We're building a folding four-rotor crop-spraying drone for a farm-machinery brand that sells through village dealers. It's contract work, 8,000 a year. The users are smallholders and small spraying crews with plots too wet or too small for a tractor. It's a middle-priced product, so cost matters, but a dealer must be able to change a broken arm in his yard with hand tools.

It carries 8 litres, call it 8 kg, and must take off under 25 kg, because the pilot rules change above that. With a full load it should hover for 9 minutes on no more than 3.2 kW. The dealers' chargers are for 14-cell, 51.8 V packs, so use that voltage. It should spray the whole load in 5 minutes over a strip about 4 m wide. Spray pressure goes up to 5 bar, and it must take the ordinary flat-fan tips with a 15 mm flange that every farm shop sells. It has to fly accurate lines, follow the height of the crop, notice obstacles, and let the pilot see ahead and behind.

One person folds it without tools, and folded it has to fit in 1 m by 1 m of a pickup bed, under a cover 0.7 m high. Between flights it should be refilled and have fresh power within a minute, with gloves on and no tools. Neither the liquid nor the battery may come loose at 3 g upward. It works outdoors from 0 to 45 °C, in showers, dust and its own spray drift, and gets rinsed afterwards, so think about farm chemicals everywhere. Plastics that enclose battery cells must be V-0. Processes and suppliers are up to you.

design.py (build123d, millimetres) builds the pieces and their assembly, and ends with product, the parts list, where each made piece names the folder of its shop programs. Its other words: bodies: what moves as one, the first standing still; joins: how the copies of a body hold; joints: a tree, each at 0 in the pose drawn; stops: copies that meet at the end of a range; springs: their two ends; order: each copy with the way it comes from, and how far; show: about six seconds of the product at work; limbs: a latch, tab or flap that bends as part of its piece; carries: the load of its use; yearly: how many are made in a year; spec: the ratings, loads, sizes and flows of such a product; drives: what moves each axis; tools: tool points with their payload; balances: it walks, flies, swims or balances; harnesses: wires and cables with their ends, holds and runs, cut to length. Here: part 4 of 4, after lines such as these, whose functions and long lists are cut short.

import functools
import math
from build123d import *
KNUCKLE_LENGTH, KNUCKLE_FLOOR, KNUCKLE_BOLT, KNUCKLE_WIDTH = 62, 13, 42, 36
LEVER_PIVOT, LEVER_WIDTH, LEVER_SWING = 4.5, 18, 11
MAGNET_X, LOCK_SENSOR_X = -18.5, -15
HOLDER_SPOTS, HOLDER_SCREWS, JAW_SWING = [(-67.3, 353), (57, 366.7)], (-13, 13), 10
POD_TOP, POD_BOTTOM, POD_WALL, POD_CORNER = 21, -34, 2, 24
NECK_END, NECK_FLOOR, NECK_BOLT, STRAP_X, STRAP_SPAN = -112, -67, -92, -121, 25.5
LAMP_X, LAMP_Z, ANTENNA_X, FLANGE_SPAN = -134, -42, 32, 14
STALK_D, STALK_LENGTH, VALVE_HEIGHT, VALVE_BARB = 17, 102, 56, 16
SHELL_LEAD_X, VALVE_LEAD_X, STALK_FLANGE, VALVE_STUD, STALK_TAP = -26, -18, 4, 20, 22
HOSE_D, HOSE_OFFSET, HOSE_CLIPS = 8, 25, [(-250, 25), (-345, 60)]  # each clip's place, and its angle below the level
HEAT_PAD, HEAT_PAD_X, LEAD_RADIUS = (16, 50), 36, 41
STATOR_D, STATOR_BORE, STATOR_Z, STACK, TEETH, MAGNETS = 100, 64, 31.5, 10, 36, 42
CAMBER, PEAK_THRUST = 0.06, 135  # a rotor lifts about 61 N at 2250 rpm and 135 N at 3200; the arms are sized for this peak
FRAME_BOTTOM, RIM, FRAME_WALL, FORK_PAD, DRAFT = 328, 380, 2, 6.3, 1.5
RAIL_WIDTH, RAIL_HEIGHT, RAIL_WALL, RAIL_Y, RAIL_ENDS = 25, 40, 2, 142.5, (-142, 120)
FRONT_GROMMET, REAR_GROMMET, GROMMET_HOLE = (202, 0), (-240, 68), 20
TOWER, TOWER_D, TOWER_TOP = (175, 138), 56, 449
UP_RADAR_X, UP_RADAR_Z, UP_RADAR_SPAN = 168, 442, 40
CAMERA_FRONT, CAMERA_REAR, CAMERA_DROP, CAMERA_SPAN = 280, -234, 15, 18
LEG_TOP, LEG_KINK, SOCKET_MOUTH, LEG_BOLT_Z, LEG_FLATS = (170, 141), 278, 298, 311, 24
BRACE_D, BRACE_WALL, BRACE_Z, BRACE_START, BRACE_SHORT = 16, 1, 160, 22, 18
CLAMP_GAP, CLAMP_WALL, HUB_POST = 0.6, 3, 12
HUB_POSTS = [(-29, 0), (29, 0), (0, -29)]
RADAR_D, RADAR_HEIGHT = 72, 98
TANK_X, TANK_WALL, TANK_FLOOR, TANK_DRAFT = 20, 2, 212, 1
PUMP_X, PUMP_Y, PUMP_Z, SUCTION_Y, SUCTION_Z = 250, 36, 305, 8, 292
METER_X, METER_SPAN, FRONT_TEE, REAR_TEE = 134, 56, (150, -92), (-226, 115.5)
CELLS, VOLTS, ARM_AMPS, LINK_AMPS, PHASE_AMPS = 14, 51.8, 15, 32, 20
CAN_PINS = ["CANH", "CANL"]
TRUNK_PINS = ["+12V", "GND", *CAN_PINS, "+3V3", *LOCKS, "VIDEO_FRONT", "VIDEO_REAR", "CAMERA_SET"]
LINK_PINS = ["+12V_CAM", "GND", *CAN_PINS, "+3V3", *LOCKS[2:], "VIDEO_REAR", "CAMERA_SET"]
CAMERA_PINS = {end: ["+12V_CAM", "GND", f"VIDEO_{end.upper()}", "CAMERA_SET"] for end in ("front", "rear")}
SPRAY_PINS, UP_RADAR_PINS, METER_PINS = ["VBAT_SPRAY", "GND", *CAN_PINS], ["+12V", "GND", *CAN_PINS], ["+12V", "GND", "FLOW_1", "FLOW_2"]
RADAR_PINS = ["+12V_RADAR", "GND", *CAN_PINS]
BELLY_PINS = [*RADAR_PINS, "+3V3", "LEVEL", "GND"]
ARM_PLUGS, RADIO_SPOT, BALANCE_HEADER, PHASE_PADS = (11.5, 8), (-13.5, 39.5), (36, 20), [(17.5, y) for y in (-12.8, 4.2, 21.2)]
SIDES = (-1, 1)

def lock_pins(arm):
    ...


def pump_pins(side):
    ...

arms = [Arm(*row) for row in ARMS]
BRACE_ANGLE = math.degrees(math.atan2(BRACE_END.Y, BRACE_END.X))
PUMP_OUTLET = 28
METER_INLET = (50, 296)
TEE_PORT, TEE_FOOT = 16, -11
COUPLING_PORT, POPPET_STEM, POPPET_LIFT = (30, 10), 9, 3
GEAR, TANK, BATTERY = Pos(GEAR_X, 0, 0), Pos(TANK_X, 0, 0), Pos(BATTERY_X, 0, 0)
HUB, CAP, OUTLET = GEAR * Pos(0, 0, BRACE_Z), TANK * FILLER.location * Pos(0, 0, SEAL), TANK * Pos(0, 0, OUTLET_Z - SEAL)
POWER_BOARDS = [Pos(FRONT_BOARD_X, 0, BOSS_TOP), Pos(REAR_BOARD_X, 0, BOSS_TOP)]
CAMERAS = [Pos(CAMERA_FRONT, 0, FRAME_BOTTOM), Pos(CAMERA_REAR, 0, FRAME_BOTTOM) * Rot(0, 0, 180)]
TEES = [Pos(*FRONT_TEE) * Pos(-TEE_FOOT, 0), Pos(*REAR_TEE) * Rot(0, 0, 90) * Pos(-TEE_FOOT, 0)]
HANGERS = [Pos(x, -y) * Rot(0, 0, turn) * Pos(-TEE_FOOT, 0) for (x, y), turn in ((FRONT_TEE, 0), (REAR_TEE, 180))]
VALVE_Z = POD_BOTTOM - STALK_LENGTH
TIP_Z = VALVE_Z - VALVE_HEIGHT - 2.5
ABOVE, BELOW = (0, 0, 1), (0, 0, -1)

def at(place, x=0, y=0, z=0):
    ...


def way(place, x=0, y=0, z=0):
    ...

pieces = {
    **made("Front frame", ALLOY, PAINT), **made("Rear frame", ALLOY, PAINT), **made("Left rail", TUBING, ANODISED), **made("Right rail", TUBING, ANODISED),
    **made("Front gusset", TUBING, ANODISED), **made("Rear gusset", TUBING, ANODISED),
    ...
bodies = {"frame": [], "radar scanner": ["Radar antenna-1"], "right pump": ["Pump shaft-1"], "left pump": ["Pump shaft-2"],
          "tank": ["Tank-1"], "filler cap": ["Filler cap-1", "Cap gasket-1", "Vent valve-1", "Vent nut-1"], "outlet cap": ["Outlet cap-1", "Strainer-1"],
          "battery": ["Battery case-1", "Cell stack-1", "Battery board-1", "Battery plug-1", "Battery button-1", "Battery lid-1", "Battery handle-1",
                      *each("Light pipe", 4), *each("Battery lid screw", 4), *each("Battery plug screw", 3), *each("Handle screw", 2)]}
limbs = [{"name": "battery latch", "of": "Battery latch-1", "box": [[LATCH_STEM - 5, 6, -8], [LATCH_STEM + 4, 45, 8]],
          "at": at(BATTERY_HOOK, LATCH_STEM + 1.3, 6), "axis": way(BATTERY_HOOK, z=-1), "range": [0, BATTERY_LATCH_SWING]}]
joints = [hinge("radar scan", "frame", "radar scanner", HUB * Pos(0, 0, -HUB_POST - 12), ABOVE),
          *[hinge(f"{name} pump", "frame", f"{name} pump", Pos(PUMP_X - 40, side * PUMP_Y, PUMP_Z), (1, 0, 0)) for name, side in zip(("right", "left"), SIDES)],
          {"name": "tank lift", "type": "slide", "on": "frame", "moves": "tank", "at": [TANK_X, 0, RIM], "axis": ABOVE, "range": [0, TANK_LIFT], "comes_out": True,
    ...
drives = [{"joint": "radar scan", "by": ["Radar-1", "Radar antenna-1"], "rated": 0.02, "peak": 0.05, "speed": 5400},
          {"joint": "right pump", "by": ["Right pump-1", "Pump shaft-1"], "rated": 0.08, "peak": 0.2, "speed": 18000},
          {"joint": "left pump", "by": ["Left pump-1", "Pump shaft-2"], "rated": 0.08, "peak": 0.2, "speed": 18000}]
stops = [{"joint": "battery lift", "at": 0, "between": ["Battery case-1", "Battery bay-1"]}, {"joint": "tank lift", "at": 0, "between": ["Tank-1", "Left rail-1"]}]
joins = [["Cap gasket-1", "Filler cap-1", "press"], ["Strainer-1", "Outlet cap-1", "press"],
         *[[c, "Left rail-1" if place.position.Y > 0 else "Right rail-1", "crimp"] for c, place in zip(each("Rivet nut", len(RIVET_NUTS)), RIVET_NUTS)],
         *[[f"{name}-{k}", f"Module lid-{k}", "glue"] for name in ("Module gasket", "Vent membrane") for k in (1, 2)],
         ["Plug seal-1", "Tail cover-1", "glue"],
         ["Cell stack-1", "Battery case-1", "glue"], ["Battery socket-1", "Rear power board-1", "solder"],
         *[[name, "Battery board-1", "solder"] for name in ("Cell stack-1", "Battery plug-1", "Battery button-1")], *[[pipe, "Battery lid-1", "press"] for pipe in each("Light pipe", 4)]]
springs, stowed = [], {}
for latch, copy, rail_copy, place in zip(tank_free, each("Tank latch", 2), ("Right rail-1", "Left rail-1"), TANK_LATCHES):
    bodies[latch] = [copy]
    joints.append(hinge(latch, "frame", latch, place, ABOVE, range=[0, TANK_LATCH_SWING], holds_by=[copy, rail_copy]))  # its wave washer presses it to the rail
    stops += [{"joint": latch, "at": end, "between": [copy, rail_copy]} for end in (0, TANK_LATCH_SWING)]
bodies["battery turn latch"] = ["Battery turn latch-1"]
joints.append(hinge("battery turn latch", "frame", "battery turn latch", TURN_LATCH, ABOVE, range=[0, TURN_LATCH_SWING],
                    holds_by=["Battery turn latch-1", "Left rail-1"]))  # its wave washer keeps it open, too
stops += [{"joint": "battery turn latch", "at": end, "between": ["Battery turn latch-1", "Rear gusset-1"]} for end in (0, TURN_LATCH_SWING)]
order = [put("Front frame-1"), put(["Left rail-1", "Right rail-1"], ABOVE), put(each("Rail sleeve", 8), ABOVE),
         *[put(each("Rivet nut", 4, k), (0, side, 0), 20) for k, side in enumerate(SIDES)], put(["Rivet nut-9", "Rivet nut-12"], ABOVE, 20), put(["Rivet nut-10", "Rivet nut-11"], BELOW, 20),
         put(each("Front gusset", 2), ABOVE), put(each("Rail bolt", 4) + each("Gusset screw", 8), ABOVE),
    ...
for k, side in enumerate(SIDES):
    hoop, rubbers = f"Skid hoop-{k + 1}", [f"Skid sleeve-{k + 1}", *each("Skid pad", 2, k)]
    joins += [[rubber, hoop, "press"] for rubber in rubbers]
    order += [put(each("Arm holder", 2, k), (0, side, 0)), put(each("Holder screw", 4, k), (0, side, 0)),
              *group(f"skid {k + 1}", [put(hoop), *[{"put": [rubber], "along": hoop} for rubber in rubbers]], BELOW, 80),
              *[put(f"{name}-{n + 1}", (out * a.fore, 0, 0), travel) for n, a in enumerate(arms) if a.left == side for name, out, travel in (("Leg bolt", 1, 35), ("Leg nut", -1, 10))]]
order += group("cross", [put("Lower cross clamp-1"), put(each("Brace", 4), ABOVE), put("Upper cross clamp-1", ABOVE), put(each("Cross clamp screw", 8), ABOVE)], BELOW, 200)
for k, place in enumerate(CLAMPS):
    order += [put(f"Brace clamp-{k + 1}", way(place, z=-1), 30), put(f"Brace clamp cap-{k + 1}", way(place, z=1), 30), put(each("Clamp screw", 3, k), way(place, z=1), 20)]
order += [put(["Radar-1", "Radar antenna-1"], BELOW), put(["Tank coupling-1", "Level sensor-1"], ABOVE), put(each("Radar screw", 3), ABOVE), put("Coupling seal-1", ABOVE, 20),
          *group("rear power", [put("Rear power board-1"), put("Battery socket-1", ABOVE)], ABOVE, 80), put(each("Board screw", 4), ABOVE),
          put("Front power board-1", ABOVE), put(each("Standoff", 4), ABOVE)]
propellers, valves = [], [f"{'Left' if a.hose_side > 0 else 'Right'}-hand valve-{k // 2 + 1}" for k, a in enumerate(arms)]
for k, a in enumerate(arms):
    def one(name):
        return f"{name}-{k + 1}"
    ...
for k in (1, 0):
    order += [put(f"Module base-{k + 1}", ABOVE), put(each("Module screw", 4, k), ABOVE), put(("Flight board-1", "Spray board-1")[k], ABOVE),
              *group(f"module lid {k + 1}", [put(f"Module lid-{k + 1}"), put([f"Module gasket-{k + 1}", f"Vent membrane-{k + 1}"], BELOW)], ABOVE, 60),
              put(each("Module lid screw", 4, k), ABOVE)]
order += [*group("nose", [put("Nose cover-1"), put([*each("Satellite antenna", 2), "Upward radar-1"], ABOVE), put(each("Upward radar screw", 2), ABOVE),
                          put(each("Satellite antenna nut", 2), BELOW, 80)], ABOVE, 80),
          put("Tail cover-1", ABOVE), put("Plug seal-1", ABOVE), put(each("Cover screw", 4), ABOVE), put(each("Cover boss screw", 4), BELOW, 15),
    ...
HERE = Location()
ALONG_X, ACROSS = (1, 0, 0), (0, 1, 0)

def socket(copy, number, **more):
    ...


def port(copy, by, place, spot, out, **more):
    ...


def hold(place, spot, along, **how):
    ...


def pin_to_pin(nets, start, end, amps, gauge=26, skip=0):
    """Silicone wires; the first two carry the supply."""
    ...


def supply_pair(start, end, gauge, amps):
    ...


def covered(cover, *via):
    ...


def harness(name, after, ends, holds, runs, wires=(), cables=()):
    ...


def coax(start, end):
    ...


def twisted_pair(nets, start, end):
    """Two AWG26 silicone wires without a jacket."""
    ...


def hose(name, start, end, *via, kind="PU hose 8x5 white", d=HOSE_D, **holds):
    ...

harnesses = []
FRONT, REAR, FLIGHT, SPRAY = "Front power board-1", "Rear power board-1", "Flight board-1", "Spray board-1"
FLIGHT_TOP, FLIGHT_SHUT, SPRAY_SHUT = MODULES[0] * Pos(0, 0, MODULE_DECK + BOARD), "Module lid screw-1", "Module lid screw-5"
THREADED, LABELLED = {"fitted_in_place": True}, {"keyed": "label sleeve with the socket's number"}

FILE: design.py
for k, a in enumerate(arms):
    title, power, controller, side = a.name.capitalize(), FRONT if a.fore > 0 else REAR, f"Speed controller-{k + 1}", (a.left + 1) // 2
    plug_x = POWER_BOARDS[a.fore < 0].position.X + a.fore * ARM_PLUGS[side]
    ends = {"feed": socket(power, 1 + side, out=[0, a.left, 0], **THREADED), "bus": socket(power, 4 + side, **THREADED),
            "supply": socket(controller, 1, out=way(a.pod, -1)), "command": socket(controller, 2)}
    holds = {"root": hold(HERE, (plug_x, a.left * 84, 345), ACROSS), "knee": hold(a.hinge, (0, 0, KNUCKLE_FLOOR + 3), ABOVE, by=f"Arm grommet-{2 * k + 1}"),
             "neck": hold(a.pod, (NECK_FLOOR - 3, 0, 0), ALONG_X, by=f"Arm grommet-{2 * k + 2}")}
    runs = [["feed", "root"], ["bus", (plug_x + a.fore * 4, a.left * 50, 357), "root"],
            covered("braid", "root", at(a.root, 0, 0, -48)[:2] + [374], at(a.root, 0, 0, 0), "knee"),
            covered("braid", "knee", at(a.hinge, 8, 0, KNUCKLE_BOLT), at(a.pod, NECK_BOLT, 8), "neck"),
            ["neck", "supply"], ["neck", at(a.pod, -58, 7, -4), at(a.pod, -38, 13, -7), "command"]]
    if a.fore > 0:
        ends["radio"] = port(FLIGHT, "U.FL", FLIGHT_TOP, (RADIO_SPOT[0] + a.left * 5, a.left * (RADIO_SPOT[1] + 5), 3.2), ABOVE, exit=[0, a.left, 0], after=FLIGHT_SHUT)
        ends["aerial"] = port(f"Radio antenna-{k + 1}", "U.FL", a.pod, (ANTENNA_X, 0, POD_BOTTOM + 8), ABOVE, exit=way(a.pod, -1))
        runs += [["radio", (150, a.left * 62, 380), (160, a.left * 60, 356), "root"], ["neck", at(a.pod, -56, 2, -7), at(a.pod, -10, 0, -16), "aerial"]]
    harness(f"{title} arm", f"Hinge nut-{k + 1}", ends, holds, runs, supply_pair("feed", "supply", 12, ARM_AMPS),
            [twisted_pair(CAN_PINS, "bus", "command"), *([coax("radio", "aerial")] if a.fore > 0 else [])])
    harness(f"{title} lock", f"Lock sensor-{k + 1}",
            {"plug": socket(power, 6 + side, **LABELLED), "sensor": port(f"Lock sensor-{k + 1}", "lead", a.root, (LOCK_SENSOR_X + 2.5, 0, 12), ALONG_X)},
            {"floor": hold(HERE, (plug_x - a.fore * 27, a.left * 104, FRAME_BOTTOM + FRAME_WALL + 1.2), ACROSS, by="tape", on=f"{title.split()[0]} frame-1")},
            [["plug", (plug_x - a.fore * 20, a.left * 62, 356), "floor", at(a.root, -7, 0, -18), at(a.root, -7, 0, 0), "sensor"]],
            pin_to_pin(lock_pins(a.name), "plug", "sensor", 0.01, 28))
    phases = {p: socket(controller, 4 + n) for n, p in enumerate("UVW")}
    harness(f"{title} motor", f"Controller screw-{4 * k + 1}",
            {**phases, "stator": port(f"Motor stator-{k + 1}", "lead", a.pod, (0, LEAD_RADIUS, STATOR_Z - 2.5), BELOW, row=way(a.pod, 1))},
            {"fan": hold(a.pod, (0, LEAD_RADIUS, 2), BELOW)}, [["stator", "fan"], *[["fan", p] for p in phases]],
            [[f"PHASE_{p}", f"{p}.1", f"stator.{n + 1}", f"AWG14 silicone {colour}", PHASE_AMPS] for n, (p, colour) in enumerate(zip(phases, ("yellow", "blue", "brown")))])
    harness(f"{title} valve and lamp", f"Latch pin-{k + 1}",
            {"plug": socket(controller, 3), "lamp": port(f"Arm lamp-{k + 1}", "lead", a.pod, (LAMP_X, 0, LAMP_Z), ABOVE),
             "valve": port(valves[k], "JST GH 2", a.pod, (VALVE_LEAD_X, 0, VALVE_Z - 2), ABOVE, row=way(a.pod, y=1), after=f"Strap screw-{2 * k + 1}")},
            {"exit": hold(a.pod, (SHELL_LEAD_X, 0, POD_BOTTOM + 1), BELOW, by=f"Lead grommet-{k + 1}"),
             "stalk": hold(a.pod, (-10, 0, -88), BELOW, tie=f"Nozzle stalk-{k + 1}")},
            [["plug", "exit"], covered("sleeve", "exit", "stalk", "valve"), ["plug", at(a.pod, -60, -11, -24), at(a.pod, -112, -9, -25), "lamp"]],
            pin_to_pin(["+12V", "VALVE"], "plug", "valve", 0.25) + pin_to_pin(["+12V", "LAMP"], "plug", "lamp", 0.08, skip=2))

RAIL_LANE = RAIL_Y - 4
harness("Power link", "Standoff-1", {"rear": socket(REAR, 3, out=[0, -1, 0]), "front": socket(FRONT, 3, out=[0, -1, 0], **THREADED)}, {},
        [["rear", (-206, -115, 340), (-180, -136, 342), *[(x, -RAIL_LANE, 352) for x in RAIL_ENDS], (148, -118, 345), "front"]], supply_pair("rear", "front", 8, LINK_AMPS))
harness("Signal link", "Standoff-1", {"rear": socket(REAR, 8), "front": socket(FRONT, 8)},
        {name: hold(HERE, (x, RAIL_LANE - 3.5, 360), ALONG_X, by="glue", on="Left rail-1") for name, x in (("aft", RAIL_ENDS[0] + 4), ("fore", RAIL_ENDS[1] - 4))},
        [covered("braid", "front", (140, 70, 360), (140, 120, 360), "fore", "aft", (-192, 132, 362), (-225, 60, 368), "rear")], pin_to_pin(LINK_PINS, "front", "rear", 0.42))
harness("Flight trunk", FLIGHT_SHUT, {"power": socket(FRONT, 9, after="Standoff-1"), "flight": socket(FLIGHT, 1)}, {},
        [["power", (176, -40, 366), (176, -64, 385), (178, -56, 408), "flight"]], pin_to_pin(TRUNK_PINS, "power", "flight", 0.6))
harness("Spray feed", SPRAY_SHUT, {"power": socket(FRONT, 10, **LABELLED), "spray": socket(SPRAY, 1, **LABELLED)}, {},
        [["power", (210, 26, 368), "spray"]], pin_to_pin(SPRAY_PINS, "power", "spray", 1.5, 24))
harness("Upward radar", FLIGHT_SHUT, {"flight": socket(FLIGHT, 2, **LABELLED), "radar": port("Upward radar-1", "JST GH 4", HERE, (UP_RADAR_X, 0, UP_RADAR_Z), BELOW, row=ACROSS)}, {},
        [["flight", (215, 30, 415), (200, 0, 418), "radar"]], pin_to_pin(UP_RADAR_PINS, "flight", "radar", 0.33))


def through_floor(x, y, grommet=FRONT_GROMMET):
    return [(grommet[0] + x, grommet[1] + y, FRAME_BOTTOM + z) for z in (8, -3)]


for k, (name, side) in enumerate(zip(("Right", "Left"), SIDES)):
    harness(f"{name} satellite antenna", FLIGHT_SHUT,
            {"receiver": socket(FLIGHT, 3 + k, exit=ALONG_X),
             "aerial": port(f"Satellite antenna-{2 - k}", "U.FL", HERE, (TOWER[0], side * TOWER[1], TOWER_TOP - 10), BELOW, exit=[0, -side, 0])}, {},
            [["receiver", (195, side * 85, 398), (178, side * 116, 416), "aerial"]], cables=[coax("receiver", "aerial")])
    harness(f"{name} pump", SPRAY_SHUT,
            {"plug": socket(SPRAY, 2 + k, **LABELLED), "pump": port(f"{name} pump-1", "lead", HERE, (PUMP_X - 64, side * (PUMP_Y - 19), PUMP_Z), (0, -side, 0))}, {},
            [["plug", (220, side * 40, 370), *through_floor(-1, side * 5), "pump"]], pin_to_pin(pump_pins(name), "plug", "pump", 0.6, 24))
    hose(f"{name} suction hose", port("Flow meter-1", "fitting", HERE, (METER_X + 20, side * SUCTION_Y, SUCTION_Z), ALONG_X),
         port(f"{name} pump-1", "fitting", HERE, (PUMP_X - 16, side * SUCTION_Y, SUCTION_Z), (-1, 0, 0)), kind="PU hose 12x8 black", d=12)
harness("Flow meter", SPRAY_SHUT, {"plug": socket(SPRAY, 4, **LABELLED), "meter": port("Flow meter-1", "lead", HERE, (METER_X + 12, 0, 318), ALONG_X)}, {},
        [["plug", (218, -33, 366), *through_floor(-5, 0), "meter"]], pin_to_pin(METER_PINS, "plug", "meter", 0.08))
for k, (end, power, number, via) in enumerate((("front", FRONT, 11, [(198, -2, 358), *through_floor(5, 0)]),
                                               ("rear", REAR, 9, [(-238, 25, 362), *through_floor(0, 0, REAR_GROMMET), (-226, 30, 316)]))):
    harness(f"{end.capitalize()} camera", "Standoff-1",
            {"plug": socket(power, number, **LABELLED), "camera": port(f"Camera-{k + 1}", "lead", CAMERAS[k], (8, 0, -CAMERA_DROP), (-1, 0, 0))}, {},
            [covered("sleeve", "plug", *via, "camera")], pin_to_pin(CAMERA_PINS[end], "plug", "camera", 0.42))
FAR_BRACE = HUB * Rot(0, 0, BRACE_ANGLE)
harness("Radar and level", SPRAY_SHUT,
        {"plug": socket(SPRAY, 5), "radar": port("Radar-1", "JST PH 4", HUB, (RADAR_D / 2, 0, -22), ALONG_X, row=ACROSS),
         "level": port("Level sensor-1", "JST PH 3", HUB * Pos(*HUB_POSTS[2]), (6.5, -15, 32), ALONG_X, row=ABOVE)},
        {"leg": hold(GEAR, (LEG_TOP[0], LEG_TOP[1] - 11.5, 290), ABOVE, tie="Skid hoop-2"),
         **{name: hold(FAR_BRACE, (r, 0, 10.5), ALONG_X, tie="Brace-1") for name, r in (("outer", 215), ("inner", 110))}},
        [covered("braid", "plug", (232, -38, 376), *through_floor(0, 0), (172, 8, 316), (170, 50, 320), (180, 112, 316), "leg", (228, 148, 205), "outer", "inner"),
         covered("sleeve", "inner", (80, 15, 150), "radar"), covered("sleeve", "inner", (70, -10, 185), "level")],
        pin_to_pin(RADAR_PINS, "plug", "radar", 1) + pin_to_pin(BELLY_PINS[4:], "plug", "level", 0.01, skip=4))


def tee(k, x, y):
    return port(f"Hose tee-{k + 1}", "fitting", TEES[k], (x * TEE_PORT, y * TEE_PORT, PUMP_Z), (x, y, 0))


def delivery(name, side):
    return port(f"{name} pump-1", "fitting", HERE, (PUMP_X, side * (PUMP_Y + PUMP_OUTLET), PUMP_Z), (0, side, 0))


hose("Tank hose", port("Tank coupling-1", "fitting", TANK, (0, COUPLING_PORT[0], BRACE_Z + HUB_POST + COUPLING_PORT[1]), ACROSS),
     port("Flow meter-1", "fitting", HERE, (METER_X, *METER_INLET), ACROSS), (60, 88, 187), (125, 112, 240), kind="PU hose 12x8 black", d=12)
hose("Front delivery hose", delivery("Right", -1), tee(0, 1, 0), (225, -93, PUMP_Z), kind="PU hose 8x5 black")
hose("Rear delivery hose", delivery("Left", 1), tee(1, 0, -1), (222, 96, 302), (161, 113, 294), (TANK_X, 138, 318), "rail", (-157, 126.5, 290), kind="PU hose 8x5 black",
     rail=hold(HERE, (-44, RAIL_LANE, RIM - RAIL_HEIGHT - HOSE_D / 2), ALONG_X, tie="Left rail-1"))
HUNG = [{"hanger": hold(place, (0, 0, PUMP_Z), ACROSS, by=f"Hose hanger-{k + 1}")} for k, place in enumerate(HANGERS)]
ARM_HOSES = [(tee(0, 0, -1), [(162, -150, 303)], {}), (tee(0, 0, 1), ["hanger", (162, 150, 303)], HUNG[0]),
             (tee(1, 1, 0), [], {}), (tee(1, 0, 1), [(-268, 95, 302), (-255, 0, 296), "hanger"], HUNG[1])]
for k, (a, (start, via, hung)) in enumerate(zip(arms, ARM_HOSES)):
    hose(f"{a.name.capitalize()} hose", start, port(valves[k], "fitting", a.pod, (0, a.hose_side * VALVE_BARB, VALVE_Z + 8), ABOVE),
         *via, at(a.pod, -a.length, a.hose_side * 15, -46), "inner", "outer", at(a.pod, STRAP_X, a.hose_side * 37, -14), at(a.pod, -45, a.hose_side * 45, -44),
         **hung, **{name: hold(a.clips[n], (0, 0, HOSE_OFFSET), ALONG_X, by=f"Hose clip-{2 * k + n + 1}") for n, name in enumerate(("outer", "inner"))})

running = {**{f"{a.name} rotor": 2160 for a in arms}, "radar scan": 1080, "right pump": 2160, "left pump": 2160}
blades_in = {joint: value + 2160 * joint.endswith("rotor") for pose in stowed.values() for joint, value in pose.items()}
show = [{"move": running, "seconds": 3, "steady": True},
        {"move": {**blades_in, **{f"{a.name} {part}": swing for a in arms for part, swing in (("latch", LEVER_SWING), ("holder", JAW_SWING))}}, "seconds": 0.8},
        *[{"move": {f"{a.name} fold": a.fold * shut for a in arms if a.fore == fore}, "seconds": 0.7} for fore, shut in ((-1, 1), (1, 1), (1, 0), (-1, 0))],
        {"move": {f"{a.name} {part}": 0 for a in arms for part in ("latch", "holder", "blade 1", "blade 2")}, "seconds": 0.6}]

product = {
    "name": "Agricultural spraying drone, folding quadcopter, 8 litres",
    "yearly": 8000,
    "pieces": pieces, "bodies": bodies, "joins": joins, "joints": joints, "stops": stops, "springs": springs, "limbs": limbs, "drives": drives,
    "harnesses": harnesses, "order": order, "show": show,
    "balances": True,
    "tools": [{"on": "Tank-1", "at": [TANK_X, 0, 330], "payload_kg": 8}],
    "carries": [{"on": ["Tank-1"], "newtons": 80}],
    "spec": {"grams": 16800, "volts": 51.8, "watts": 3200, "run_hours": 0.15, "rpm": 2250, "use": "outdoor, wet", "celsius": [0, 45],
             "loads": [*[{"on": f"Motor seat-{k + 1}", "newtons": PEAK_THRUST, "way": ABOVE, "at": at(a.pod, z=POD_TOP)} for k, a in enumerate(arms)], {"in": "Nozzle cap-1", "bar": 5}],
             "flows": [{"of": "water", "in": [TANK_X, 0, 330], "out": at(a.pod, z=TIP_Z - 5)} for a in arms]},
}
